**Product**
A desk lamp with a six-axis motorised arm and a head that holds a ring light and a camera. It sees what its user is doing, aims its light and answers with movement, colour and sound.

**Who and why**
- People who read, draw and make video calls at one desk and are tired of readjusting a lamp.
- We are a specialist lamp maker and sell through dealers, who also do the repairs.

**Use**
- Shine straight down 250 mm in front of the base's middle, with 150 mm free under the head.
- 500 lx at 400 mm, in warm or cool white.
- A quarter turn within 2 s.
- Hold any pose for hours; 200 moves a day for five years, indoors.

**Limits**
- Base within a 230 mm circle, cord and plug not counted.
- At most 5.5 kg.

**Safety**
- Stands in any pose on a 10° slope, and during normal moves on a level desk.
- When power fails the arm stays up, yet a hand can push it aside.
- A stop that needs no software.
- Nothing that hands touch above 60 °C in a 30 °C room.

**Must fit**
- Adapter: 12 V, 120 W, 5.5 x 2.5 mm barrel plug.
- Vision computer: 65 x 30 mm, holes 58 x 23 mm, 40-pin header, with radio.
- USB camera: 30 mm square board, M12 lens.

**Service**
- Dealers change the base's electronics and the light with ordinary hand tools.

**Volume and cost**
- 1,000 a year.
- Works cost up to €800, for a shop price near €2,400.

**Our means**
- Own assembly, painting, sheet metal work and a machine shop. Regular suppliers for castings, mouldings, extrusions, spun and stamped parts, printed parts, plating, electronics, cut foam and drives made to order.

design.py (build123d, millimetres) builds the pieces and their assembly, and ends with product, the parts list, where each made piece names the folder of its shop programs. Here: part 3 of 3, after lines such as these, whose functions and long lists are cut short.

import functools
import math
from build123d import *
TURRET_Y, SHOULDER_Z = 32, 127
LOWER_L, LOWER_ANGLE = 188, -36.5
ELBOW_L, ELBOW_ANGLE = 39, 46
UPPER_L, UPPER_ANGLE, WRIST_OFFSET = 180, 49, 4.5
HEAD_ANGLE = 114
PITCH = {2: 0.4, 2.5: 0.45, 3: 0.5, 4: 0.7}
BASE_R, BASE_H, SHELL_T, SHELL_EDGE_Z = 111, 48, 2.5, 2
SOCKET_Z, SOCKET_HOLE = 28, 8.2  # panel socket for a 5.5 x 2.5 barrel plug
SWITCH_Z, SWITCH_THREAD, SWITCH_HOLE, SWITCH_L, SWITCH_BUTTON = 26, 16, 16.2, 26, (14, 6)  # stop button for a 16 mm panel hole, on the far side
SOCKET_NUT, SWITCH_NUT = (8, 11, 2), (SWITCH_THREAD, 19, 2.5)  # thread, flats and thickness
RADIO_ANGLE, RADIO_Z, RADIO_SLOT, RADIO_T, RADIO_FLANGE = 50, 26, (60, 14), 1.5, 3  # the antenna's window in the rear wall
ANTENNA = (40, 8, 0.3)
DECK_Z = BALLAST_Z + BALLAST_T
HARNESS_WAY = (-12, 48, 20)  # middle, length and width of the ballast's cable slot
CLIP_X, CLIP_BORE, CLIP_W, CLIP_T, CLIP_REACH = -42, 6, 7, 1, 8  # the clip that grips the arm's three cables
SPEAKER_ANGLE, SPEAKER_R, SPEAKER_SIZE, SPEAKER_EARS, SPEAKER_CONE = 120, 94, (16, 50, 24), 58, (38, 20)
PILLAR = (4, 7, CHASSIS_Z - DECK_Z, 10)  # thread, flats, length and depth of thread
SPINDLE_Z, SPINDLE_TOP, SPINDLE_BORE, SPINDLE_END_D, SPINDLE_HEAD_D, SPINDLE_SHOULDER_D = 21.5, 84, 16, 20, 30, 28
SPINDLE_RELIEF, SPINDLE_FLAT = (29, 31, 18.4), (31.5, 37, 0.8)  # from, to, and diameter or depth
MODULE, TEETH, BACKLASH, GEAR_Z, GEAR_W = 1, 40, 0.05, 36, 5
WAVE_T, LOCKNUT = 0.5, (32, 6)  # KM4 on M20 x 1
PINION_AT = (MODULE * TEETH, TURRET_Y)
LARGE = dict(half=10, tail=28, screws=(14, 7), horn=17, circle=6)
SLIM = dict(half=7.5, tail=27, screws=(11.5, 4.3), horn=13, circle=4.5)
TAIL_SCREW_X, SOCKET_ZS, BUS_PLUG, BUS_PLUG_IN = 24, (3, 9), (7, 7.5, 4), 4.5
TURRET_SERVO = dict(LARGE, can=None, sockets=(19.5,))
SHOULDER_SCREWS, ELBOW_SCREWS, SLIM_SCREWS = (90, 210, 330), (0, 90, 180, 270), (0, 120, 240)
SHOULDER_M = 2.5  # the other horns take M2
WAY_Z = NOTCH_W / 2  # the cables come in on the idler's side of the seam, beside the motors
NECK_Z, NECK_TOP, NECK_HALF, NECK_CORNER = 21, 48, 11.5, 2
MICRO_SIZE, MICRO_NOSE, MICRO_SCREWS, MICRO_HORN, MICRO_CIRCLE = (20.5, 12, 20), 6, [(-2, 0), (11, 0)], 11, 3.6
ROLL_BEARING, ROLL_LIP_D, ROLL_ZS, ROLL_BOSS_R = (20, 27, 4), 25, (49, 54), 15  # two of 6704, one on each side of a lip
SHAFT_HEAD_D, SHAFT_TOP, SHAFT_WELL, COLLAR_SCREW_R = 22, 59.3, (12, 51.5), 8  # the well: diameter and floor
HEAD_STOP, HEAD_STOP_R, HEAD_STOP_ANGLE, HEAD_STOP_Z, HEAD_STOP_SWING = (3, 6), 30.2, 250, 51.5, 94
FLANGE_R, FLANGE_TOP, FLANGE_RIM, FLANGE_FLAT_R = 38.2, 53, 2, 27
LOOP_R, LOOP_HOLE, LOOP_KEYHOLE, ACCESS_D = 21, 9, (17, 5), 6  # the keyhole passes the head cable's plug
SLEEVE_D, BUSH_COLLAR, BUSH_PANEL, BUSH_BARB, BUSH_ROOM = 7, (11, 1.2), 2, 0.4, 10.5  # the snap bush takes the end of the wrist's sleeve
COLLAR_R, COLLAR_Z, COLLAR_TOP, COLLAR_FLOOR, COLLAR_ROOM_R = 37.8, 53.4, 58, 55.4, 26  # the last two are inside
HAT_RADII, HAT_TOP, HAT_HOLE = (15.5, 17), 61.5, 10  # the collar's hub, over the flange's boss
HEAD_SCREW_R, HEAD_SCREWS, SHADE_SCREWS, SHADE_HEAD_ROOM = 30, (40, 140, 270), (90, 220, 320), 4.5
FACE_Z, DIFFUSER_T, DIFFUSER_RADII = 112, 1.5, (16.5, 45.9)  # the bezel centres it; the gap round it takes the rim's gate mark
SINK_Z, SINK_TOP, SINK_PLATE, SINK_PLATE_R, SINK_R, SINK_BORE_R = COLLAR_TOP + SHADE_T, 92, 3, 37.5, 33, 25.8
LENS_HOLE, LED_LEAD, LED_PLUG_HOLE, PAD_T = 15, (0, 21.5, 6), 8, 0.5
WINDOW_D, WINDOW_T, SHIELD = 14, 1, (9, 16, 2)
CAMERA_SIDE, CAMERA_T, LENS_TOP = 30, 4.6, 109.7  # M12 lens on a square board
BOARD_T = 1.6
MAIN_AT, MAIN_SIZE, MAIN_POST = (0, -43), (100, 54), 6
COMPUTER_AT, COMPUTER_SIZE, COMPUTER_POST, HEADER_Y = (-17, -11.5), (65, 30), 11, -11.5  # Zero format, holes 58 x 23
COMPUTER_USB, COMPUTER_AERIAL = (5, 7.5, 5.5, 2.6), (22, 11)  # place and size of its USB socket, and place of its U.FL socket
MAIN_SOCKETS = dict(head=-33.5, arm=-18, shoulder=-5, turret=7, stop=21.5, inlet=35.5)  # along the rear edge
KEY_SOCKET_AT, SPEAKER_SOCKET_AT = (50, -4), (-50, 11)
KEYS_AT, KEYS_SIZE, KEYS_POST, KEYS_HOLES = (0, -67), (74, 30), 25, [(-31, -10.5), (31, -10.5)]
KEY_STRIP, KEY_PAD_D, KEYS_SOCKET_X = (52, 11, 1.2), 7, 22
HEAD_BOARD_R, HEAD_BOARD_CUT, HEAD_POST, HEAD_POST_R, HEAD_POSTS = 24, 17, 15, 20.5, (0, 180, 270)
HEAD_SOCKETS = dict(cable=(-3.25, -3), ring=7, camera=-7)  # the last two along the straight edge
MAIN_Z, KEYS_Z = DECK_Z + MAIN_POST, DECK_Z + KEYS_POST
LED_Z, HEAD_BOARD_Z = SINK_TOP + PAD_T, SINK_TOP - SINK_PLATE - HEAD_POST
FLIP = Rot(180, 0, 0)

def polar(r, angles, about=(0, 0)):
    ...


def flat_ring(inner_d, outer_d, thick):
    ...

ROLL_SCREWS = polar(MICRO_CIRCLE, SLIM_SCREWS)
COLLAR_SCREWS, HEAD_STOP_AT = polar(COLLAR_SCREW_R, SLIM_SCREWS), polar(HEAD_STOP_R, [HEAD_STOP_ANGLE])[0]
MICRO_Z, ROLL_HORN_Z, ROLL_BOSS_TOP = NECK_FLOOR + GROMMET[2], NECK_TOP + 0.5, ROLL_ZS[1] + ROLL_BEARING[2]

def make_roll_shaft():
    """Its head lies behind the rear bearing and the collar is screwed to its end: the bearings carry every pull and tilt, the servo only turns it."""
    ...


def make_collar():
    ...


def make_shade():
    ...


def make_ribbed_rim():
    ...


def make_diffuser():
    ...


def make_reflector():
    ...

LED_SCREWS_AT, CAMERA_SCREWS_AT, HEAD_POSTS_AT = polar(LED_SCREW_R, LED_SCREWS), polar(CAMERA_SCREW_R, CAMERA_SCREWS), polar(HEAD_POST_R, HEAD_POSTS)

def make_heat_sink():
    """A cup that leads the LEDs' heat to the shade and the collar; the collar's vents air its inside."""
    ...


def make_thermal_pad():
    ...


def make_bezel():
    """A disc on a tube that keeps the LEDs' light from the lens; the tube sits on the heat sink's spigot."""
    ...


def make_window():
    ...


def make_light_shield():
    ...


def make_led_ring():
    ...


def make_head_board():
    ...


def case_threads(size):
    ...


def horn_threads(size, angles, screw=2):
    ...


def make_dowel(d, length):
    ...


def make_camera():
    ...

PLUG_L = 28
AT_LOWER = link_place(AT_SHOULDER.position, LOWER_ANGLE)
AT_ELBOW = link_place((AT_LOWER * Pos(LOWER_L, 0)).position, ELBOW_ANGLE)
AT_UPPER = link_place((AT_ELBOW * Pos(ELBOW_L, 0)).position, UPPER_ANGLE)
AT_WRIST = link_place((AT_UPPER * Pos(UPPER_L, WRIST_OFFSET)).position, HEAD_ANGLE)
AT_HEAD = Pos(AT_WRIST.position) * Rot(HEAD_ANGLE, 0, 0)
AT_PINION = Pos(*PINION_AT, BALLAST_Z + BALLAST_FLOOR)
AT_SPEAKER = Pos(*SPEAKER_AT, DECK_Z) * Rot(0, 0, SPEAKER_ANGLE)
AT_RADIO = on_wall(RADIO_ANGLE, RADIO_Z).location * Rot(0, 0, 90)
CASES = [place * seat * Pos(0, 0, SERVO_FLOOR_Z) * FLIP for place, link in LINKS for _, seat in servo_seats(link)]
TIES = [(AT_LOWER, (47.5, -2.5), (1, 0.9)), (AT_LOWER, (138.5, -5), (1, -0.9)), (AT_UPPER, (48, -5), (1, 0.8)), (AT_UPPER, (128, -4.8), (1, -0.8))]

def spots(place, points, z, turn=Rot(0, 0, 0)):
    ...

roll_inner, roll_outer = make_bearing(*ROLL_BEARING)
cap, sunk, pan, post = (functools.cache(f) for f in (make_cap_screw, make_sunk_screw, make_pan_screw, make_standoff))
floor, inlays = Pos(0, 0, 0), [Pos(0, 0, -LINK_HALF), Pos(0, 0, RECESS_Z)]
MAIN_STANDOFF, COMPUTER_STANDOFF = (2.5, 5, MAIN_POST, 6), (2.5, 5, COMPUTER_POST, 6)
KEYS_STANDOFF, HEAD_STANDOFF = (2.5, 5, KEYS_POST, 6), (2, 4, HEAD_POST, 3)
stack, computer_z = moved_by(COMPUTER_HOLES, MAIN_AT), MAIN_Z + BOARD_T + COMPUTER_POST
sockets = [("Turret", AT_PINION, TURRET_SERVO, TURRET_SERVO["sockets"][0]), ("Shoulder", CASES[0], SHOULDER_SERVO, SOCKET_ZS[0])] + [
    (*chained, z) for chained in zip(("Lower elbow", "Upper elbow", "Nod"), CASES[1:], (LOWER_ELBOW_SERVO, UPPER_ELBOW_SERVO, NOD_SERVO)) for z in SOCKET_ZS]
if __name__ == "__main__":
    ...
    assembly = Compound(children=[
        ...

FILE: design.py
        *[AT_HEAD * Pos(0, 0, z) * roll_inner for z in ROLL_ZS],  # Roll bearing inner
        AT_HEAD * make_roll_shaft(),  # Roll shaft-1
        *[p * cap(2, 6) for p in spots(AT_HEAD, ROLL_SCREWS, SHAFT_WELL[1])],  # Shaft screw
        AT_HEAD * Pos(0, 0, ROLL_BOSS_TOP) * flat_ring(ROLL_BEARING[0] + 0.2, SHAFT_HEAD_D + 0.5, WAVE_T),  # Roll washer-1
        AT_HEAD * make_collar(),  # Collar-1
        AT_HEAD * Pos(*HEAD_STOP_AT, HEAD_STOP_Z) * make_dowel(*HEAD_STOP),  # Head stop pin-1
        *[p * sunk(2, 6) for p in spots(AT_HEAD, COLLAR_SCREWS, HAT_TOP)],  # Collar screw
        *[p * sunk(2.5, 10) for p in spots(AT_HEAD, polar(HEAD_SCREW_R, HEAD_SCREWS), COLLAR_Z, FLIP)],  # Head screw
        AT_HEAD * make_shade(),  # Shade-1
        *[p * pan(2, 5) for p in spots(AT_HEAD, polar(HEAD_SCREW_R, SHADE_SCREWS), COLLAR_TOP, FLIP)],  # Lamp screw
        AT_HEAD * make_heat_sink(),  # Heat sink-1
        AT_HEAD * Pos(0, 0, SINK_TOP) * make_thermal_pad(),  # Thermal pad-1
        AT_HEAD * Pos(0, 0, LED_Z) * make_led_ring(),  # LED ring-1
        *[p * pan(2, 5) for p in spots(AT_HEAD, LED_SCREWS_AT, LED_Z + BOARD_T)],  # Lamp screw
        AT_HEAD * make_reflector(),  # Reflector-1
        AT_HEAD * Pos(0, 0, FACE_Z - DIFFUSER_T) * make_diffuser(),  # Diffuser-1
        AT_HEAD * make_ribbed_rim(),  # Ribbed rim-1
        AT_HEAD * make_bezel(),  # Bezel-1
        AT_HEAD * Pos(0, 0, FACE_Z - WINDOW_T) * make_window(),  # Window-1
        AT_HEAD * Pos(0, 0, FACE_Z - WINDOW_T - SHIELD[2]) * make_light_shield(),  # Light shield-1
        AT_HEAD * Pos(0, 0, SINK_TOP - SINK_PLATE) * make_camera(),  # Camera-1
        *[p * pan(2, 8) for p in spots(AT_HEAD, CAMERA_SCREWS_AT, SINK_TOP - SINK_PLATE - CAMERA_T, FLIP)],  # Camera screw
        *[p * post(*HEAD_STANDOFF) for p in spots(AT_HEAD, HEAD_POSTS_AT, SINK_TOP - SINK_PLATE, FLIP)],  # Head standoff
        AT_HEAD * Pos(0, 0, HEAD_BOARD_Z) * FLIP * make_head_board(),  # Head board-1
        *[p * pan(2, 5) for p in spots(AT_HEAD, HEAD_POSTS_AT, HEAD_BOARD_Z - BOARD_T, FLIP)],  # Lamp screw
    ])

    # ============================================================ pieces
    def made(name, material, finish, **more):
        return {name: {"folder": name.lower().replace(" ", "_"), "material": material, "finish": finish, **more}}

    def thread(d, start, end, male=False, pitch=None):
        return {"male": male, "d": d, "pitch": pitch or PITCH[d], "from": list(start), "to": list(end)}

    def servo(name, model, grams, case_holes, horn_holes, horn_grams=7):
        return {name: {"bought": model, "finish": "black plastic", "material": "aluminium", "grams": grams - horn_grams, "threads": [thread(2, *h) for h in case_holes]},
                name + " output": {"bought": model, "finish": "aluminium", "material": "steel", "grams": horn_grams, "threads": [thread(*h) for h in horn_holes]}}

    def bearing(name, model):
        return {f"{name} {ring}": {"bought": model, "finish": "steel", "material": "steel"} for ring in ("outer", "inner")}

    def standoff(name, d, flats, length, stud, metal="brass"):
        holes = [thread(d, (0, 0, 0), (0, 0, -stud), True), thread(d, (0, 0, length), (0, 0, length - min(2.4 * d, length - 0.8)))]
        return {name: {"bought": f"hexagon standoff M{d} x {length:g}, male-female", "finish": metal, "material": metal, "threads": holes}}

    ALUMINIUM, SHEET, STEEL, SATIN, BLACK = "aluminium 6061-T6", "aluminium 5052-H32", "free-cutting steel 11SMnPb30", "aluminium", "#121316 anodised aluminium"
    STOP_SWITCH = "latching stop button, normally closed, 16 mm, 24 V DC 10 A"
    pieces = {}

    for entry in [
        made("Base shell", SHEET, SATIN), made("Ballast", "mild steel S235", "zinc steel"), made("Bottom cover", "PC-ABS V0", "black plastic"),
        made("Foot", "rubber EPDM", "black rubber"), *(made(name, "PC", "#16181c plastic") for name in ("Key strip", "Radio window")), made("Chassis", ALUMINIUM, SATIN),
        made("Spindle", STEEL, "blackened steel"), *(made(name, "alloy steel 42CrMo4", "blackened steel") for name in ("Spindle gear", "Servo gear")),
        *(made(name, ALUMINIUM, SATIN) for name in ("Turret", "Shoulder plate", "Elbow plate", "Wrist cheek", "Wrist cap", "Neck flange", "Roll shaft", "Collar", "Heat sink")),
        *(made(name, "stainless steel 303", "stainless steel") for name in ("Shoulder hub", "Elbow hub", "Slim hub")),
        *(made(name, ALUMINIUM, BLACK) for name in ("Lower drive half", "Lower idler half", "Upper drive half", "Upper idler half", "Neck")),
        *(made(f"{link} front cover", "PC-ABS", "#8b9298 paint") for link in ("Lower", "Upper")),
        *(made(f"{link} back cover", "PC-ABS", "#121316 plastic") for link in ("Lower", "Upper")),
        *(made(f"{joint} accent", "ABS", "#c01830 plastic") for joint in ("Shoulder", "Elbow", "Wrist")),
        made("Shade", SHEET, "#8b9094 paint"), made("Ribbed rim", "PC-ABS", "#dcdde6 plastic"),
        made("Reflector", "PC", "white plastic"), made("Diffuser", "acrylic", "white plastic"), made("Bezel", "PC", "#3a4048 plastic"),
        made("Window", "acrylic", "clear"), *(made(name, "foam", "black foam") for name in ("Light shield", "Microphone seal")), made("Thermal pad", "silicone", "grey rubber"),
        *(made(name, "FR4", "green") for name in ("Main board", "Key board", "Head board")), made("LED ring", "FR4", "white"),
        # J2 to J5 are ordered with steel gears and a spring-applied brake of 4 mN m on the motor's shaft. At 60% efficiency motor and gears give
        # 3.8 (J2), 1.9 (J3) and 1.7 N m (J4) without a break; the drivers' current limits set the peaks.
        # The largest last wheel, 17 across and 14 wide in module 0.5, bears 200 MPa at 6 N m.
        servo("Turret servo", "bus servo 12 V 1.6 A, coreless, 300:1, 3.2 N m, 38 x 20 x 25", 52, case_threads(TURRET_SERVO), horn_threads(LARGE, ELBOW_SCREWS)),
        servo("Shoulder servo", "bus servo with brake 12 V 1.8 A, brushless motor 12 x 34 of 7 mN m, 900:1, 6 N m, 84 x 20 x 25", 90, case_threads(LARGE), horn_threads(LARGE, SHOULDER_SCREWS, SHOULDER_M)),
        servo("Lower elbow servo", "bus servo with brake 12 V 1.6 A, brushless motor 12 x 22 of 4.5 mN m, 700:1, 3.2 N m, 72 x 20 x 25", 74, case_threads(LARGE), horn_threads(LARGE, ELBOW_SCREWS)),
        servo("Upper elbow servo", "bus servo with brake 12 V 1.4 A, brushless motor 12 x 22 of 4.5 mN m, 630:1, 2.6 N m, 69 x 15 x 25", 62, case_threads(SLIM), horn_threads(SLIM, SLIM_SCREWS)),
        servo("Nod servo", "bus servo with brake 12 V 0.9 A, coreless, 250:1, 1 N m, 47 x 15 x 25", 38, case_threads(SLIM), horn_threads(SLIM, SLIM_SCREWS)),
        servo("Roll servo", "micro bus servo 12 V 0.4 A, 200:1, 0.5 N m, 21 x 12 x 20", 14, [((*p, 0), (*p, 5)) for p in MICRO_SCREWS],
              [(2, (*p, ROLL_HORN_Z - MICRO_Z), (*p, MICRO_SIZE[2] + 0.5)) for p in ROLL_SCREWS], 2),
        bearing("Turret bearing", "BEARING 6805"), bearing("Idler bearing", "ball bearing MR105ZZ 5 x 10 x 4"), bearing("Roll bearing", "ball bearing 6704ZZ 20 x 27 x 4"),
        standoff("Main standoff", *MAIN_STANDOFF), standoff("Computer standoff", *COMPUTER_STANDOFF),
        standoff("Key standoff", *KEYS_STANDOFF), standoff("Head standoff", *HEAD_STANDOFF, "aluminium"),
        {name: {"bought": size} for name, size in {
            "Bottom screw": "ISO10642 M2.5x6", "Base screw": "ISO7045 M2.5x6", "Gear screw": "ISO4762 M2x6", "Chassis screw": "ISO10642 M4x10",
            "Ballast screw": "ISO10642 M4x20", "Shell screw": "ISO10642 M3x6", "Stop pin": "ISO2338 4x10", "Set screw": "ISO4026 M3x6", "Turret screw": "ISO4762 M3x8",
            "Wrist screw": "ISO10642 M2x5", "Cheek screw": "ISO4762 M2.5x6", "Hub clip": "DIN6799 3.2", "Chassis dowel": "ISO2338 4x40", "Head stop pin": "ISO2338 3x6", "Frame screw": "ISO10642 M2.5x20",
            "Cover screw": "TAPPING 2.2x9.5", "Flange screw": "ISO10642 M2.5x10", "Collar screw": "ISO10642 M2x6", "Head screw": "ISO10642 M2.5x10",
            "Lamp screw": "ISO7045 M2x5", "Camera screw": "ISO7045 M2x8", "Shaft screw": "ISO4762 M2x6"}.items()},
        {name: {"bought": size, "finish": "blackened steel"} for name, size in {
            "Plate screw": "ISO4762 M2.5x8", "Shoulder screw": "ISO4762 M2.5x6", "Horn screw": "ISO4762 M2x6", "Short servo screw": "ISO10642 M2x6", "Long servo screw": "ISO10642 M2x8",
            "Grommet screw": "ISO7045 M2x8"}.items()},
        {"Locknut": {"bought": "locknut KM4, M20 x 1", "finish": "steel", "material": "steel", "threads": [thread(SPINDLE_END_D, (0, 0, 0), (0, 0, LOCKNUT[1]), pitch=1)]},
         "Pillar": {"bought": f"hexagon standoff M4 x {PILLAR[2]:g}, female-female", "finish": "brass", "material": "brass",
                    "threads": [thread(4, (0, 0, 0), (0, 0, PILLAR[3])), thread(4, (0, 0, PILLAR[2]), (0, 0, PILLAR[2] - PILLAR[3]))]},
         "Wave washer": {"bought": "wave washer 25.2 x 28.5, 0.5 fitted, 1.5 free", "finish": "steel", "material": "spring steel"},
         "Roll washer": {"bought": "wave washer 20.2 x 22.5, 0.5 fitted, 1.2 free", "finish": "steel", "material": "spring steel"},
         "Servo grommet": {"bought": "servo grommet with brass eyelet for M2, for a 4 hole in 2.5 thick", "finish": "black rubber", "material": "rubber NBR"},
         "Cable clip": {"bought": "P-clip, grips 6", "finish": "black plastic", "material": "PA6", "grams": 0.4},
         "Key contact": {"bought": "conductive foam post 3.2 x 6.5, self-adhesive", "finish": "grey foam", "material": "foam"},
         "Cable tie": {"bought": "cable tie 2.5 x 100, cut off", "finish": "black plastic", "material": "PA6", "grams": 0.1},
         "Bus plug": {"bought": "keyed plug, 3 ways, 2 mm pitch, 5 A, on the bus lead", "finish": "white plastic", "material": "PA6", "grams": 0.3},
         "Cable bush": {"bought": "split snap-in strain relief bush for a 9 hole in 2 thick, grips 5", "finish": "black plastic", "material": "PA6", "grams": 0.2},
         "Power socket": {"bought": "DC panel socket 5.5 x 2.5, 12 V 11 A", "finish": "black plastic", "material": "brass", "grams": 4, "threads": [thread(8, (0, 0, 0), (0, 0, -8), True, 0.75)]},
         "Socket nut": {"bought": "panel nut M8 x 0.75", "finish": "steel", "material": "brass", "threads": [thread(8, (0, 0, 0), (0, 0, 2), pitch=0.75)]},
         "Stop switch": {"bought": STOP_SWITCH, "finish": "steel", "material": "brass", "grams": 14, "threads": [thread(SWITCH_THREAD, (0, 0, 0), (0, 0, -10), True, 1)]},
         "Stop button": {"bought": STOP_SWITCH, "finish": "#c01830 plastic", "material": "PC", "grams": 1},
         "Switch nut": {"bought": "panel nut M16 x 1", "finish": "steel", "material": "brass", "threads": [thread(SWITCH_THREAD, (0, 0, 0), (0, 0, SWITCH_NUT[2]), pitch=1)]},
         "Antenna": {"bought": "self-adhesive flex antenna 2.4 GHz, 40 x 8, on 200 of coax with a U.FL plug", "finish": "black plastic", "material": "PET", "grams": 1},
         "Power plug": {"bought": "DC barrel plug 5.5 x 2.5 on the cord of a 12 V 10 A adapter", "finish": "black plastic", "material": "PVC", "grams": 5},
         "Speaker": {"bought": "boxed speaker 8 ohm 2 W, 50 x 24 x 16", "finish": "black plastic", "material": "ABS", "grams": 24},
         "Computer": {"bought": "single-board computer with radio and U.FL socket, Zero format, 5 V 3 W", "finish": "green", "material": "FR4", "grams": 14},
         "Camera": {"bought": "USB camera module 1080p, M12 lens 90 deg, 5 V 0.7 W", "finish": "black plastic", "material": "PC", "grams": 9}},
    ]:
        pieces.update(entry)
    pieces["Spindle"]["threads"] = [thread(SPINDLE_END_D, (0, 0, SPINDLE_Z), (0, 0, SPINDLE_RELIEF[0]), True, 1)]

    # ============================================================ bodies and joints
    def copies(name, first, last=None):
        return [f"{name}-{k}" for k in range(first, (last or first) + 1)]

    def each(*names):
        return [f"{name}-1" for name in names]

    def where(place, *point):
        return list((place * Pos(*point)).position) if point else list(place.position)

    def way(place, *direction):
        return list(((place * Pos(*direction)).position - place.position).normalized())

    def link_copies(k, name):
        """What moves with the lower (k = 0) or upper (k = 1) link, besides its servos and accents."""
        return (each(*(f"{name} {part}" for part in ("drive half", "idler half", "front cover", "back cover")))
                + copies("Short servo screw", 5 + 4 * k, 8 + 4 * k) + copies("Long servo screw", 1 + 4 * k, 4 + 4 * k) + copies("Bus plug", 2 + 3 * k, 4 + 4 * k)
                + [c for part in ("Idler bearing outer", "Frame screw", "Cover screw", "Cable tie") for c in copies(part, 1 + 2 * k, 2 + 2 * k)])

    bodies = {
        "base": each("Ballast"),
        "servo gear": each("Turret servo output", "Servo gear") + copies("Gear screw", 1, 4),
        "turret": each("Spindle", "Wave washer", "Spindle gear", "Set screw", "Locknut", "Turret", "Shoulder servo output", "Shoulder hub", "Hub clip", "Idler bearing inner")
        + copies("Turret bearing inner", 1, 2) + copies("Turret screw", 1, 4) + copies("Shoulder plate", 1, 2) + copies("Plate screw", 1, 6) + copies("Shoulder screw", 1, 6),
        "lower link": link_copies(0, "Lower") + each("Shoulder servo", "Lower elbow servo") + copies("Shoulder accent", 1, 2) + copies("Elbow accent", 1, 2),
        "elbow": each("Lower elbow servo output", "Upper elbow servo output", "Elbow hub", "Slim hub") + copies("Elbow plate", 1, 2) + copies("Horn screw", 1, 14)
        + copies("Hub clip", 2, 3) + copies("Idler bearing inner", 2, 3),
        "upper link": link_copies(1, "Upper") + each("Upper elbow servo", "Nod servo") + copies("Wrist accent", 1, 2),
        "wrist": each("Nod servo output", "Neck", "Roll servo", "Neck flange", "Cable bush") + ["Slim hub-2", "Hub clip-4", "Idler bearing inner-4"]
        + copies("Roll bearing outer", 1, 2) + copies("Servo grommet", 1, 2)
        + copies("Wrist cheek", 1, 2) + copies("Wrist cap", 1, 2) + copies("Wrist screw", 1, 6) + copies("Cheek screw", 1, 4) + copies("Grommet screw", 1, 2) + copies("Flange screw", 1, 4),
        "head": each("Roll servo output", "Roll shaft", "Roll washer", "Collar", "Head stop pin", "Shade", "Heat sink", "Thermal pad", "LED ring", "Reflector", "Diffuser", "Ribbed rim", "Bezel", "Window", "Light shield", "Camera", "Head board")
        + copies("Roll bearing inner", 1, 2) + copies("Shaft screw", 1, 3) + copies("Collar screw", 1, 3) + copies("Head screw", 1, 3) + copies("Lamp screw", 1, 9) + copies("Camera screw", 1, 2) + copies("Head standoff", 1, 3),
    }

    def pitch_joint(name, on, moves, place, limits, pose):
        return {"name": name, "type": "hinge", "on": on, "moves": moves, "at": where(place), "axis": [1, 0, 0], "range": [v - pose for v in limits]}

    # The ranges are the controller's, which also keeps the head off desk and turret; stop pins lie 4 degrees past those of turn and roll.
    # It speeds the shoulder up by 120 degrees a second each second at most, and all pitch joints together by what asks 1 N m of the base,
    # so that the base stays down. Past 45 degrees of lean
    # it gives the shoulder no torque downward: a finger between link and turret meets the arm's weight alone, 135 N at most.
    beam = way(AT_HEAD, 0, 0, 1)
    joints = [
        {"name": "turn", "type": "hinge", "on": "base", "moves": "turret", "at": [0, TURRET_Y, BASE_H], "axis": [0, 0, 1], "range": [-150, 150]},
        {"name": "servo gear", "type": "hinge", "on": "base", "moves": "servo gear", "at": [*PINION_AT, GEAR_Z], "axis": [0, 0, 1]},
        pitch_joint("shoulder", "turret", "lower link", AT_LOWER, (-45, 75), LOWER_ANGLE),
        pitch_joint("lower elbow", "lower link", "elbow", AT_ELBOW, (-10, 85), ELBOW_ANGLE - LOWER_ANGLE),
        pitch_joint("upper elbow", "elbow", "upper link", AT_UPPER, (-20, 75), UPPER_ANGLE - ELBOW_ANGLE),
        pitch_joint("nod", "upper link", "wrist", AT_WRIST, (-90, 90), HEAD_ANGLE - UPPER_ANGLE),
        {"name": "roll", "type": "hinge", "on": "wrist", "moves": "head", "at": where(AT_HEAD, 0, 0, NECK_TOP), "axis": beam, "range": [-90, 90]},
    ]
    drives = [{"joint": joint, "by": each(f"{unit} servo", f"{unit} servo output"), "rated": rated, "peak": peak, "speed": speed, "brake": brake} for joint, unit, rated, peak, speed, brake in [
        ("turn", "Turret", 1.3, 3, 90, False), ("shoulder", "Shoulder", 3.5, 6, 60, True), ("lower elbow", "Lower elbow", 1.8, 3.2, 90, True),
        ("upper elbow", "Upper elbow", 1.5, 2.6, 90, True), ("nod", "Nod", 0.4, 1, 180, True), ("roll", "Roll", 0.15, 0.5, 180, False)]]

    # Cap screws are of class 12.9; every metal thread, the locknut's too, is set with medium thread locker.
    # The screws through bottom cover, speaker and camera go in dry, as the locker cracks their plastics.
    # Feet, seals, key contacts, antenna, accents and wrist caps are on peelable adhesive film, and the plugs are held by their sockets' springs and detents:
    joins = [
        *([c, "Bottom cover-1", "glue"] for c in copies("Foot", 1, 4)), ["Key strip-1", "Base shell-1", "glue"], ["Power plug-1", "Power socket-1", "press"],
        ["Radio window-1", "Base shell-1", "glue"], ["Antenna-1", "Radio window-1", "glue"], *([c, "Ballast-1", "press"] for c in copies("Chassis dowel", 1, 2)),
        ["Stop pin-1", "Chassis-1", "press"], *([c, "Chassis-1", "press"] for c in copies("Turret bearing outer", 1, 2)),
        *([f"Idler bearing outer-{k}", f"{link} idler half-1", "press"] for k, link in enumerate(("Lower", "Lower", "Upper", "Upper"), 1)),
        *([f"Bus plug-{k}", f"{socket[0]} servo-1", "press"] for k, socket in enumerate(sockets, 1)),
        *([f"{joint} accent-{k}", f"{link} {half} half-1", "glue"] for joint, link in (("Shoulder", "Lower"), ("Elbow", "Lower"), ("Wrist", "Upper")) for k, half in ((1, "drive"), (2, "idler"))),
        *([f"Wrist cap-{k}", f"Wrist cheek-{k}", "glue"] for k in (1, 2)), ["Head stop pin-1", "Collar-1", "press"],
        *([c, "Neck flange-1", "press"] for c in copies("Roll bearing outer", 1, 2)), ["Cable bush-1", "Neck flange-1", "snap"],
        *([c, "Key board-1", "glue"] for c in copies("Microphone seal", 1, 2)), *([c, "Key strip-1", "glue"] for c in copies("Key contact", 1, 2)),
        ["Ribbed rim-1", "Shade-1", "glue"], ["Bezel-1", "Heat sink-1", "glue"], ["Window-1", "Bezel-1", "glue"], ["Light shield-1", "Window-1", "glue"],
    ]

    # ============================================================ order of assembly
    ABOVE, BELOW, LEFT, RIGHT, REAR = [0, 0, 1], [0, 0, -1], [-1, 0, 0], [1, 0, 0], [0, 1, 0]
    BEHIND = [-v for v in beam]

    def put(names, side=None, travel=40):
        return {"put": names, "from": side, "travel": travel} if side else {"put": names}

    def rings(name, k=1):
        return [f"{name} outer-{k}", f"{name} inner-{k}"]

    def unit(name):
        return each(f"{name} servo", f"{name} servo output")

    def open_link(k, name, hubs):
        clips = [{"put": [f"Hub clip-{n + 1}"], "path": [[6 * v for v in way(CASES[n], 1, 0, 0)], [-30, 0, 0]]} for n in (2 * k, 2 * k + 1)]
        return [{"group": name + " link", "steps": [
            put(each(f"{name} idler half")), put(rings("Idler bearing", 1 + 2 * k), LEFT), put(rings("Idler bearing", 2 + 2 * k), LEFT), put(hubs, RIGHT), *clips]},
            put([f"@{name} link"], LEFT, 60)]

    def plugged_servo(name, case, first, last):
        return [{"group": name, "steps": [put(unit(name)), put(copies("Bus plug", first, last), way(case, 1, 0, 0), 55)]}, put(["@" + name], LEFT)]

    def close_link(k, name, place, inlays):
        first, second, back = 1 + 2 * k, 2 + 2 * k, way(place, 0, -1, 0)
        return [put(each(f"{name} drive half"), LEFT), put(copies("Frame screw", first, second) + copies("Short servo screw", 5 + 4 * k, 8 + 4 * k), LEFT),
                put([f"{a} accent-1" for a in inlays], LEFT), put([f"{a} accent-2" for a in inlays], RIGHT),
                put(each(f"{name} front cover"), way(place, 0, 1, 0), 25), put(each(f"{name} back cover"), back, 25), put(copies("Cover screw", first, second), back)]

    order = [
        put(each("Ballast")), put(copies("Chassis dowel", 1, 2), ABOVE), put(unit("Turret"), ABOVE), put(copies("Short servo screw", 1, 4), BELOW), put(each("Bus plug"), RIGHT),
        put(each("Servo gear"), ABOVE), put(copies("Gear screw", 1, 4), ABOVE),
        put(each("Speaker"), ABOVE), put(copies("Main standoff", 1, 7), ABOVE), put(each("Main board"), ABOVE),
        put(copies("Base screw", 1, 5) + copies("Computer standoff", 1, 4), ABOVE), put(each("Computer"), ABOVE), put(copies("Base screw", 6, 9), ABOVE),
        put(copies("Key standoff", 1, 2), ABOVE), put(each("Key board"), ABOVE), put(copies("Base screw", 10, 11) + copies("Microphone seal", 1, 2), ABOVE),
        {"group": "housing", "steps": [
            put(each("Chassis")), put(each("Stop pin"), ABOVE), put(rings("Turret bearing", 1), BELOW), put(rings("Turret bearing", 2), ABOVE),
            put(each("Spindle"), ABOVE, 70), put(each("Wave washer"), BELOW), put(each("Spindle gear"), BELOW), put(each("Locknut"), BELOW), put(each("Set screw"), LEFT),
            put(copies("Pillar", 1, 4), BELOW), put(copies("Chassis screw", 1, 4), ABOVE)]},
        # The gears go into mesh in sight, on their marks. The arm's three cables are plugged to the main board, pushed up the spindle with their far plugs on, and clipped.
        put(["@housing"], ABOVE, 60), put(copies("Ballast screw", 1, 4), BELOW), put(each("Cable clip"), ABOVE), put(["Base screw-12"], ABOVE),
        {"group": "shell", "steps": [
            put(each("Base shell")), put(each("Key strip"), BELOW, 55), put(copies("Key contact", 1, 2), BELOW), put(each("Power socket"), REAR), put(each("Socket nut"), [0, -1, 0], 20),
            put(each("Stop switch", "Stop button"), RIGHT), put(each("Switch nut"), LEFT), put(each("Radio window"), way(AT_RADIO, 0, 0, -1), 20), put(each("Antenna"), way(AT_RADIO, 0, 0, -1), 20)]},
        # The shell halts 45 up while its inlet, stop and antenna leads are plugged in.
        put(["@shell"], ABOVE, 90), put(copies("Shell screw", 1, 4), ABOVE),
        put(each("Bottom cover"), BELOW), put(copies("Bottom screw", 1, 4), BELOW), put(copies("Foot", 1, 4), BELOW),
        put(each("Turret"), ABOVE, 50), put(copies("Turret screw", 1, 4), ABOVE),
        # The arm is built in a cradle on its idler side, with both links open.
        put(["Shoulder plate-2"], RIGHT), put(copies("Plate screw", 4, 6), RIGHT), *open_link(0, "Lower", each("Shoulder hub", "Elbow hub")), put(copies("Shoulder screw", 4, 6), RIGHT),
        put(["Elbow plate-2"], RIGHT), put(copies("Horn screw", 8, 11), RIGHT), *open_link(1, "Upper", copies("Slim hub", 1, 2)), put(copies("Horn screw", 12, 14), RIGHT),
        # The finished cables are laid in from the open side, sleeved and tied; each servo is plugged over its pocket, and let in on top of them.
        {"put": copies("Cable tie", 1, 3), "in_place": "tied"}, *plugged_servo("Shoulder", CASES[0], 2, 2), *plugged_servo("Lower elbow", CASES[1], 3, 4),
        *plugged_servo("Upper elbow", CASES[2], 5, 6), *plugged_servo("Nod", CASES[3], 7, 7), put(copies("Long servo screw", 1, 8), RIGHT),
        put(["Wrist cheek-2"], RIGHT), put(copies("Wrist screw", 4, 6), RIGHT),
        {"group": "neck", "steps": [
            put(each("Neck")), put(copies("Servo grommet", 1, 2), BEHIND), put(unit("Roll"), beam), put(copies("Grommet screw", 1, 2), BEHIND),
            {"group": "flange", "steps": [put(each("Neck flange")), put(rings("Roll bearing", 1), BEHIND), put(rings("Roll bearing", 2), beam), put(each("Roll shaft"), BEHIND)]},
            put(["@flange"], beam), put(copies("Flange screw", 1, 4), beam), put(copies("Shaft screw", 1, 3), beam), put(each("Roll washer"), beam),
            {"group": "collar", "steps": [put(each("Collar")), put(each("Head stop pin"), BEHIND)]}, put(["@collar"], beam), put(copies("Collar screw", 1, 3), beam)]},
        put(["@neck"], beam, 60), put(copies("Cheek screw", 3, 4), RIGHT),
        # The roll servo's lead is plugged in, the head cable's plug goes through the flange's keyhole, and the wrist's sleeve is wrapped round both.
        {"put": ["Bus plug-8"], "path": [[18 * v for v in way(CASES[3], 1, 0, 0)], [-40, 0, 0]]}, {"put": ["Cable tie-4"], "in_place": "tied"}, put(each("Cable bush"), BEHIND, 15),
        *close_link(0, "Lower", AT_LOWER, ("Shoulder", "Elbow")), *close_link(1, "Upper", AT_UPPER, ("Wrist",)),
        put(each("Shoulder plate"), LEFT), put(copies("Plate screw", 1, 3) + copies("Shoulder screw", 1, 3), LEFT), put(each("Elbow plate"), LEFT), put(copies("Horn screw", 1, 7), LEFT),
        put(each("Wrist cheek"), LEFT), put(copies("Wrist screw", 1, 3) + copies("Cheek screw", 1, 2), LEFT), put(each("Wrist cap"), LEFT), put(["Wrist cap-2"], RIGHT),
        {"group": "lamp", "steps": [
            put(each("Heat sink")), put(each("Thermal pad"), beam), put(each("LED ring"), beam), put(copies("Lamp screw", 4, 6), beam),
            put(each("Reflector"), beam), put(each("Diffuser"), beam),
            {"group": "bezel", "steps": [put(each("Bezel")), put(each("Window"), BEHIND), put(each("Light shield"), BEHIND)]},
            put(["@bezel"], beam), put(each("Camera"), BEHIND, 60), put(copies("Camera screw", 1, 2), BEHIND, 50), put(copies("Head standoff", 1, 3), BEHIND),
            put(each("Head board"), BEHIND), put(copies("Lamp screw", 7, 9), BEHIND),
            put(each("Shade"), BEHIND, 90), put(copies("Lamp screw", 1, 3), BEHIND), put(each("Ribbed rim"), beam)]},
        put(["@lamp"], beam), put(copies("Head screw", 1, 3), BEHIND), put(each("Power plug"), REAR),
    ]

    # ============================================================ wiring
    def via(body, place, *stops):
        """Points of a cable in a body's frame, each with its heading."""
        return [[body, where(place, *point), way(place, *heading)] for point, heading in stops]

    def cable(d, finish, *stretches):
        return {"d": d, "finish": finish, "through": sum(stretches, [])}

    def laid_in(run, across, out=0, axis=(1, 0, 0)):
        """One cable of a bundle: off the bundle's middle along the axis."""
        return [[body, list(Vector(at) + Vector(axis) * across + Vector(heading).cross(Vector(axis)).normalized() * out), heading] for body, at, heading in run]

    def past_tie(k, *distances):
        _, (x, y), (u, v) = TIES[k]
        return [((x + d * u, y + d * v, WAY_Z), (u, v, 0)) for d in distances]

    def from_socket(name):
        return [((MAIN_SOCKETS[name], MAIN_AT[1] + MAIN_SIZE[1] / 2 - depth, socket_z), (0, 1, 0)) for depth in (7, 0)]

    def at_plug(case, size, z, sense):
        """The back of a bus plug; sense is 1 where the lead leaves it and -1 where it arrives."""
        return case * Pos(size["tail"] - BUS_PLUG_IN + BUS_PLUG[0], 0, z), ((0, 0, 0), (sense, 0, 0))

    def on_head_board(x, y, high):
        return (x, -y, HEAD_BOARD_Z - BOARD_T - high), (0, 1, 0)

    in_base, in_turret = (functools.partial(via, body, floor) for body in ("base", "turret"))
    in_lower, in_upper = functools.partial(via, "lower link", AT_LOWER), functools.partial(via, "upper link", AT_UPPER)
    in_wrist, in_head = (functools.partial(via, body, AT_HEAD) for body in ("wrist", "head"))
    socket_z, clip_z, computer_top = MAIN_Z + BOARD_T + 3, DECK_Z + CLIP_T + CLIP_BORE / 2, Pos(*MAIN_AT, computer_z + BOARD_T) * Pos(*COMPUTER_AT)

    # The bundle's middle. The turret's swing twists it between the clip and the first tie, over 200 of length.
    spindle = in_base(*(((CLIP_X + x, TURRET_Y, clip_z), (1, 0, 0)) for x in (-4, 4)), ((HARNESS_WAY[0], TURRET_Y, 10), (1, 0, 0)), ((1.5, TURRET_Y, 23.5), (0, 0, 1))) \
        + in_turret(((0, TURRET_Y, 60), (0, 0, 1)))
    shoulder = in_lower(((22, -19.5, WAY_Z), (1, 0.25, 0)), *past_tie(0, -6, 1))
    # The corner of the elbow's loop is eased to three diameters of the head cable
    elbow = in_lower(*past_tie(1, -1, 6), ((171.5, -21, 3), (1, -0.1, -0.1))) \
        + via("elbow", floor, ((0.5, 165, 289), (0, 0.3, 1)), ((0, 167.5, 312), (0, -0.5, 1)), ((0, 156.5, 321), (0, -1, 0.2)), ((0.5, 139.5, 317), (0.1, -1, -0.4))) \
        + in_upper(((14.5, -17.5, 2.5), (1, -0.1, 0.1)), *past_tie(2, -6, 1))
    # The wrist's tie lies well back from the nod axis: with the head tipped fully back, the head cable still bends on more than 3.5 diameters.
    wrist = in_upper(*past_tie(3, -1, 6), ((168, -23, 3), (1, -0.4, -0.1))) \
        + in_wrist(((0.5, 21, -14), (0, 0.5, 1)), ((0, 30.5, 12), (0, 0.25, 1)), ((0, 30.5, 23), (0, -0.3, 1)), ((0, 24.5, 34.5), (0, -0.55, 1)))
    bush = in_wrist(((0, LOOP_R, NECK_TOP - 1), (0, 0, 1)))
    HEAD_LIES, CHAIN_LIES, SHOULDER_LIES, BUS_LIES = (1.3, 0), (-1.3, 1.2), (-1.3, -1.2), (-1.7, 0)  # where each lies in a bundle of three, and a bus lead beside the head cable
    HEAD_D, CHAIN_D, LEAD_D, FORWARD = 3.4, 2.4, 2, (0, -1, 0)
    # The head cable, from where its USB cores join it. Like the two bus leads it makes a turn inside the turret: 40 of slack, of which the shoulder draws out 30.
    to_head = sum([
        in_base(((-47, 2.5, 24), (-1, 0.8, -0.2)), ((-57.5, 19, 21), (0, 1, -0.1))), laid_in(spindle, *HEAD_LIES, FORWARD),
        in_turret(((0.5, 34.5, 82.5), (-0.6, 0.6, 1)), ((-11, 29.5, 97), (-0.1, -1, 0.7)), ((4, 20, 103.5), (1, 0.3, -0.2)), ((12.5, 32.5, 105.5), (-0.1, 1, 0.5)), ((5, 50, 116), (-0.2, 0.9, 0.8))),
        laid_in(shoulder, *HEAD_LIES), in_lower(((61, 2.5, 8.5), (0.9, 0, 0.2)), ((87, 0, 10.5), (0.9, -0.1, 0)), ((113, -0.5, 10), (1, 0, -0.1)), ((129, -0.5, 7.5), (1, 0, -0.3))),
        laid_in(elbow, *HEAD_LIES), in_upper(((60.5, -1.5, 7), (1, -0.2, 0)), ((76, -3, 7), (1, -0.1, 0)), ((103, 0, 6), (1, 0.1, 0)), ((116, 0.5, 6), (1, -0.1, 0))),
        laid_in(wrist, *HEAD_LIES), bush, in_wrist(((0.3, LOOP_R, FLANGE_TOP), (0.1, 0, 1))),
        in_head(((17, 10, 67.5), (0.7, -1, 0.1)), ((19.5, -11.5, 66), (-0.6, -1, -0.1)), ((3, -16, 66), (-1, 0.6, 0.2)), on_head_board(*HEAD_SOCKETS["cable"], 2.2))], [])

    # Supply: a 12 V 10 A adapter, through the socket and the inlet lead (AWG 16) to the main board and its 10 A fuse. All loads at their peak take 9.5 A.
    # 12 V servo rail, 7.7 A at peak: through the stop button's contact (stop lead, AWG 18), then a switch that the motion controller's watchdog holds on.
    #   The button stays in until it is turned, and the rail comes back only at a key's touch. Each servo holds its driver, current limit and 12-bit encoder.
    #   Turret lead: J1, 1.6 A, 2 A fuse. Shoulder lead: J2, 1.8 A, 2 A fuse. Both have three twisted cores of 0.25 mm2 and 3 A plugs at the board.
    #   Chain: J3, J4, J5 and J6, 4.3 A, 5 A fuse; three twisted cores of 0.34 mm2 in ETFE, 5 A plugs.
    #   The drivers of J2 to J5 hold their brakes off only while they move. At rest, at a stop and without power the springs apply them; a hand can force them.
    # 12 V light rail, 1.25 A, 2 A fuse: head cable to the head board, on two cores each way, with the serial line; the ring lead on to the LEDs.
    #   The head cable is wired pin to pin by HEAD_CORES. Its shielded USB cores, listed on their own, leave it in the base for a plug in the computer, which feeds the camera (camera lead).
    # 5 V, 2 A, from the main board: computer (antenna lead), amplifier (speaker lead); 3.3 V from it: motion controller, keys, microphones, light sensor (key lead).
    # 5 V, 20 mA, on the head board: its controller and thermistor.
    cables = [
        cable(3.5, "black rubber", in_base(((0, BASE_R + 2 + PLUG_L, SOCKET_Z), (0, 1, 0)), ((0, 181, 26.3), (0, 1, -0.1)), ((0, 222, 14.5), (0, 1, -0.45)), ((0, 265, 1.75), (0, 1, 0)))),
        cable(3.5, "red rubber", in_base(*from_socket("inlet"), ((55, 7.5, 29), (1, 0.8, 0)), ((80, 34, 31), (0, 1, 0)), ((50, 64, SOCKET_Z), (-1, 0.3, 0)),
                                         ((15, 71, SOCKET_Z), (-1, 0.3, 0)), ((0, BASE_R - 24, SOCKET_Z), (0, 1, 0)), ((0, BASE_R - 13, SOCKET_Z), (0, 1, 0)))),
        cable(3, "red rubber", in_base(*from_socket("stop"), ((38.5, 1, 21), (0.8, 0.2, -0.1)), ((64, -0.5, 17.5), (1, -0.5, -0.1)), ((67, -26, 22), (-0.6, -0.6, 0.3)),
                                       ((49.5, -12.5, 32), (0.4, 0.8, -0.2)), ((BASE_R - SWITCH_L - 11, 0, SWITCH_Z), (1, 0, 0)), ((BASE_R - SWITCH_L, 0, SWITCH_Z), (1, 0, 0)))),
        cable(LEAD_D, "grey rubber", via("base", Pos(*MAIN_AT), ((*SPEAKER_SOCKET_AT, socket_z), (-1, 0, 0))), in_base(((-64.5, -7.5, 22), (-0.1, 1, -0.1)), ((-61.5, 30.5, 20.5), (0.5, 1, 0))),
              via("base", AT_SPEAKER, ((-SPEAKER_SIZE[0] / 2 - 11, 6, 5), (1, 0, 0)), ((-SPEAKER_SIZE[0] / 2, 6, 5), (1, 0, 0)))),
        cable(2.4, "white rubber", via("base", Pos(*MAIN_AT, MAIN_Z + BOARD_T), ((*KEY_SOCKET_AT, 1.4), (1, 0, 0))),
              in_base(((60, -41.5, 33.5), (0, 0.6, 1)), ((41, -36.5, 43.5), (-1, -0.1, 0)), ((KEYS_SOCKET_X, KEYS_AT[1] + KEYS_SIZE[1] / 2, KEYS_Z + BOARD_T + 1.4), FORWARD))),
        cable(1.1, "black rubber", via("base", AT_RADIO, ((0, 0, -RADIO_T - ANTENNA[2]), (0, 0, -1)), ((0, 0, -RADIO_T - ANTENNA[2] - 11), (0, 0, -1))),
              in_base(((67.5, 51, 33), (0.1, -1, 0.2)), ((66, 18, 35.5), (-0.5, -1, 0.1)), ((30.5, -18, 37), (-0.9, -1, 0))), via("base", computer_top, ((*COMPUTER_AERIAL, 2), (-0.7, -1, 0)))),
        cable(LEAD_D, "white rubber", in_base(*from_socket("turret"), ((26, -0.5, 24), (1, 0.3, -0.1)), ((67.5, 12, 23), (0.9, 0.4, 0)), ((78, 22, 24), (0.2, 0.8, 0.1))),
              via("base", *at_plug(AT_PINION, LARGE, TURRET_SERVO["sockets"][0], -1))),
        cable(LEAD_D, "white rubber", in_base(*from_socket("shoulder"), ((-24, 0.5, 26), (-0.9, 0.4, 0)), ((-59.5, 21, 23), (0, 1, -0.2))), laid_in(spindle, *SHOULDER_LIES, FORWARD),
              in_turret(((-1.5, 38.5, 87.5), (-0.5, 0, 1)), ((-12.5, 32.5, 103.5), (-0.3, -0.9, 1)), ((-3.5, 19.5, 112.5), (0.8, -0.2, -0.1)),
                        ((8, 25, 105), (0.1, 1, -0.6)), ((3.5, 38, 103), (-0.6, 1, 0.4)), ((0, 49.5, 116), (0.1, 0.6, 1))), laid_in(shoulder, *SHOULDER_LIES),
              in_lower(((50.5, 3.5, 4.5), (0.4, 1, 0.9)), ((47.5, 7, 11.5), (-1, 0, 0.6)), ((40, 4.5, 11.5), (-1, -1, -0.6))), via("lower link", *at_plug(CASES[0], LARGE, SOCKET_ZS[0], -1))),
        cable(CHAIN_D, "white rubber", in_base(*from_socket("arm"), ((-38, 2.5, 22), (-0.6, 0.3, -0.1)), ((-59, 21, 17), (-0.1, 0.9, -0.1))), laid_in(spindle, *CHAIN_LIES, FORWARD),
              in_turret(((1, 37.5, 87.5), (-0.5, 0, 1)), ((-11.5, 33, 106), (-0.5, -0.7, 0.9)), ((-2.5, 19, 116), (1, -0.1, 0)),
                        ((10.5, 24, 109), (0.2, 1, -0.8)), ((4.5, 36, 105), (-1, 1, 0.3)), ((-3, 50, 116), (0.1, 1, 0.9))), laid_in(shoulder, *CHAIN_LIES),
              in_lower(((64, 1, 3.5), (1, 0, 0.1)), ((82, 0.5, 5), (1, 0, 0.1)), ((115, 1.5, 4.5), (1, 0.2, -0.1)), ((132, 4, 3), (1, 0, -0.1))),
              via("lower link", *at_plug(CASES[1], LARGE, SOCKET_ZS[1], -1))),
        cable(CHAIN_D, "white rubber", via("lower link", *at_plug(CASES[1], LARGE, SOCKET_ZS[0], 1)), in_lower(((142.5, 8, 11), (-1, 0.3, -0.3)), ((134, 2.5, 5), (0, -0.9, -0.6))),
              laid_in(elbow, *BUS_LIES), in_upper(((52.5, 2.5, 6), (-0.1, 0.9, 1)), ((43.5, 5.5, 12), (-1, -0.2, -0.1))), via("upper link", *at_plug(CASES[2], SLIM, SOCKET_ZS[0], -1))),
        cable(CHAIN_D, "white rubber", via("upper link", *at_plug(CASES[2], SLIM, SOCKET_ZS[1], 1)),
              in_upper(((46, 2.5, 2), (1, 0.2, 0.1)), ((62.5, 2, 6.5), (1, -0.2, 0.4)), ((78, -1.5, 10), (1, -0.1, 0)), ((116.5, 1.5, 9.5), (1, 0.1, 0))),
              via("upper link", *at_plug(CASES[3], SLIM, SOCKET_ZS[0], -1))),
        cable(2.2, "black rubber", via("upper link", *at_plug(CASES[3], SLIM, SOCKET_ZS[1], 1)),
              in_upper(((131.5, 8.5, 2), (-1, 0, 0)), ((124.5, 1.5, 2), (0, -1, 0))), laid_in(wrist, *BUS_LIES),
              in_wrist(((-4.5, 18.5, 43), (-0.8, -1, 1)), ((-11.5, 5, 44.5), (-0.3, -0.8, -0.9)), ((-MICRO_NOSE, 0, 36), (1, 0, -0.3)))),
        cable(HEAD_D, "black rubber", in_base(*from_socket("head")), to_head),
        cable(1.8, "black rubber", via("base", computer_top, ((COMPUTER_USB[0], COMPUTER_SIZE[1] / 2, 1.3), (0, 1, 0))), in_base(((-26, -16.5, 32), (-1, 1, -0.4))), to_head),
        *(cable(SLEEVE_D, "#15100f plastic", run) for run in (shoulder, elbow, wrist + bush)),
        cable(1.8, "white rubber", in_head(on_head_board(HEAD_SOCKETS["ring"], -HEAD_BOARD_CUT, 0.9), ((4, 24, 74.5), (-0.9, 0.7, 1)), ((-1, 21, 87), (0.1, -0.2, 1)),
                                           ((0, LED_LEAD[1] + LED_LEAD[2] / 2, LED_Z + BOARD_T + 1), (0, 1, 0.6)))),
        cable(1.5, "black rubber", in_head(on_head_board(HEAD_SOCKETS["camera"], -HEAD_BOARD_CUT, 1.4), ((HEAD_SOCKETS["camera"], 23.5, 78), (0, 0, 1)),
                                           ((HEAD_SOCKETS["camera"], CAMERA_SIDE / 2, SINK_TOP - SINK_PLATE - CAMERA_T + 1), FORWARD))),
    ]

    product = {
        "name": "Robotic desk lamp companion",
        "yearly": 1000,
        "pieces": pieces,
        "bodies": bodies,
        "joins": joins,
        "joints": joints,
        "couples": [{"follows": "servo gear", "drive": "turn", "ratio": -1, "between": ["Servo gear-1", "Spindle gear-1"]}],
        "drives": drives,
        "tools": [{"on": "Diffuser-1", "at": where(AT_HEAD, 0, 0, FACE_Z), "payload_kg": 0}],
        "cables": cables,
        "order": order,
        "show": [
            {"light": True, "seconds": 0.3},
            {"move": {"turn": -40, "shoulder": 15, "lower elbow": -35, "upper elbow": -10, "nod": 5}, "seconds": 1},
            {"move": {"roll": 50, "nod": -15}, "seconds": 0.6},
            {"move": {"roll": -50, "nod": 10}, "seconds": 0.7},
            {"move": {"turn": -25, "shoulder": 62, "lower elbow": -48, "upper elbow": 25, "nod": 10, "roll": 0}, "seconds": 1.2},
            {"move": {"turn": 60, "nod": 20}, "seconds": 1.2},
            {"move": {"turn": 0, "shoulder": 0, "lower elbow": 0, "upper elbow": 0, "nod": 0}, "seconds": 1.3},
        ],
        "spec": {"size": [222, None, None], "grams": 5300, "volts": 12, "watts": 120,
                 "loads": [{"joint": drive["joint"], "newton_metres": drive["peak"]} for drive in drives]},
    }
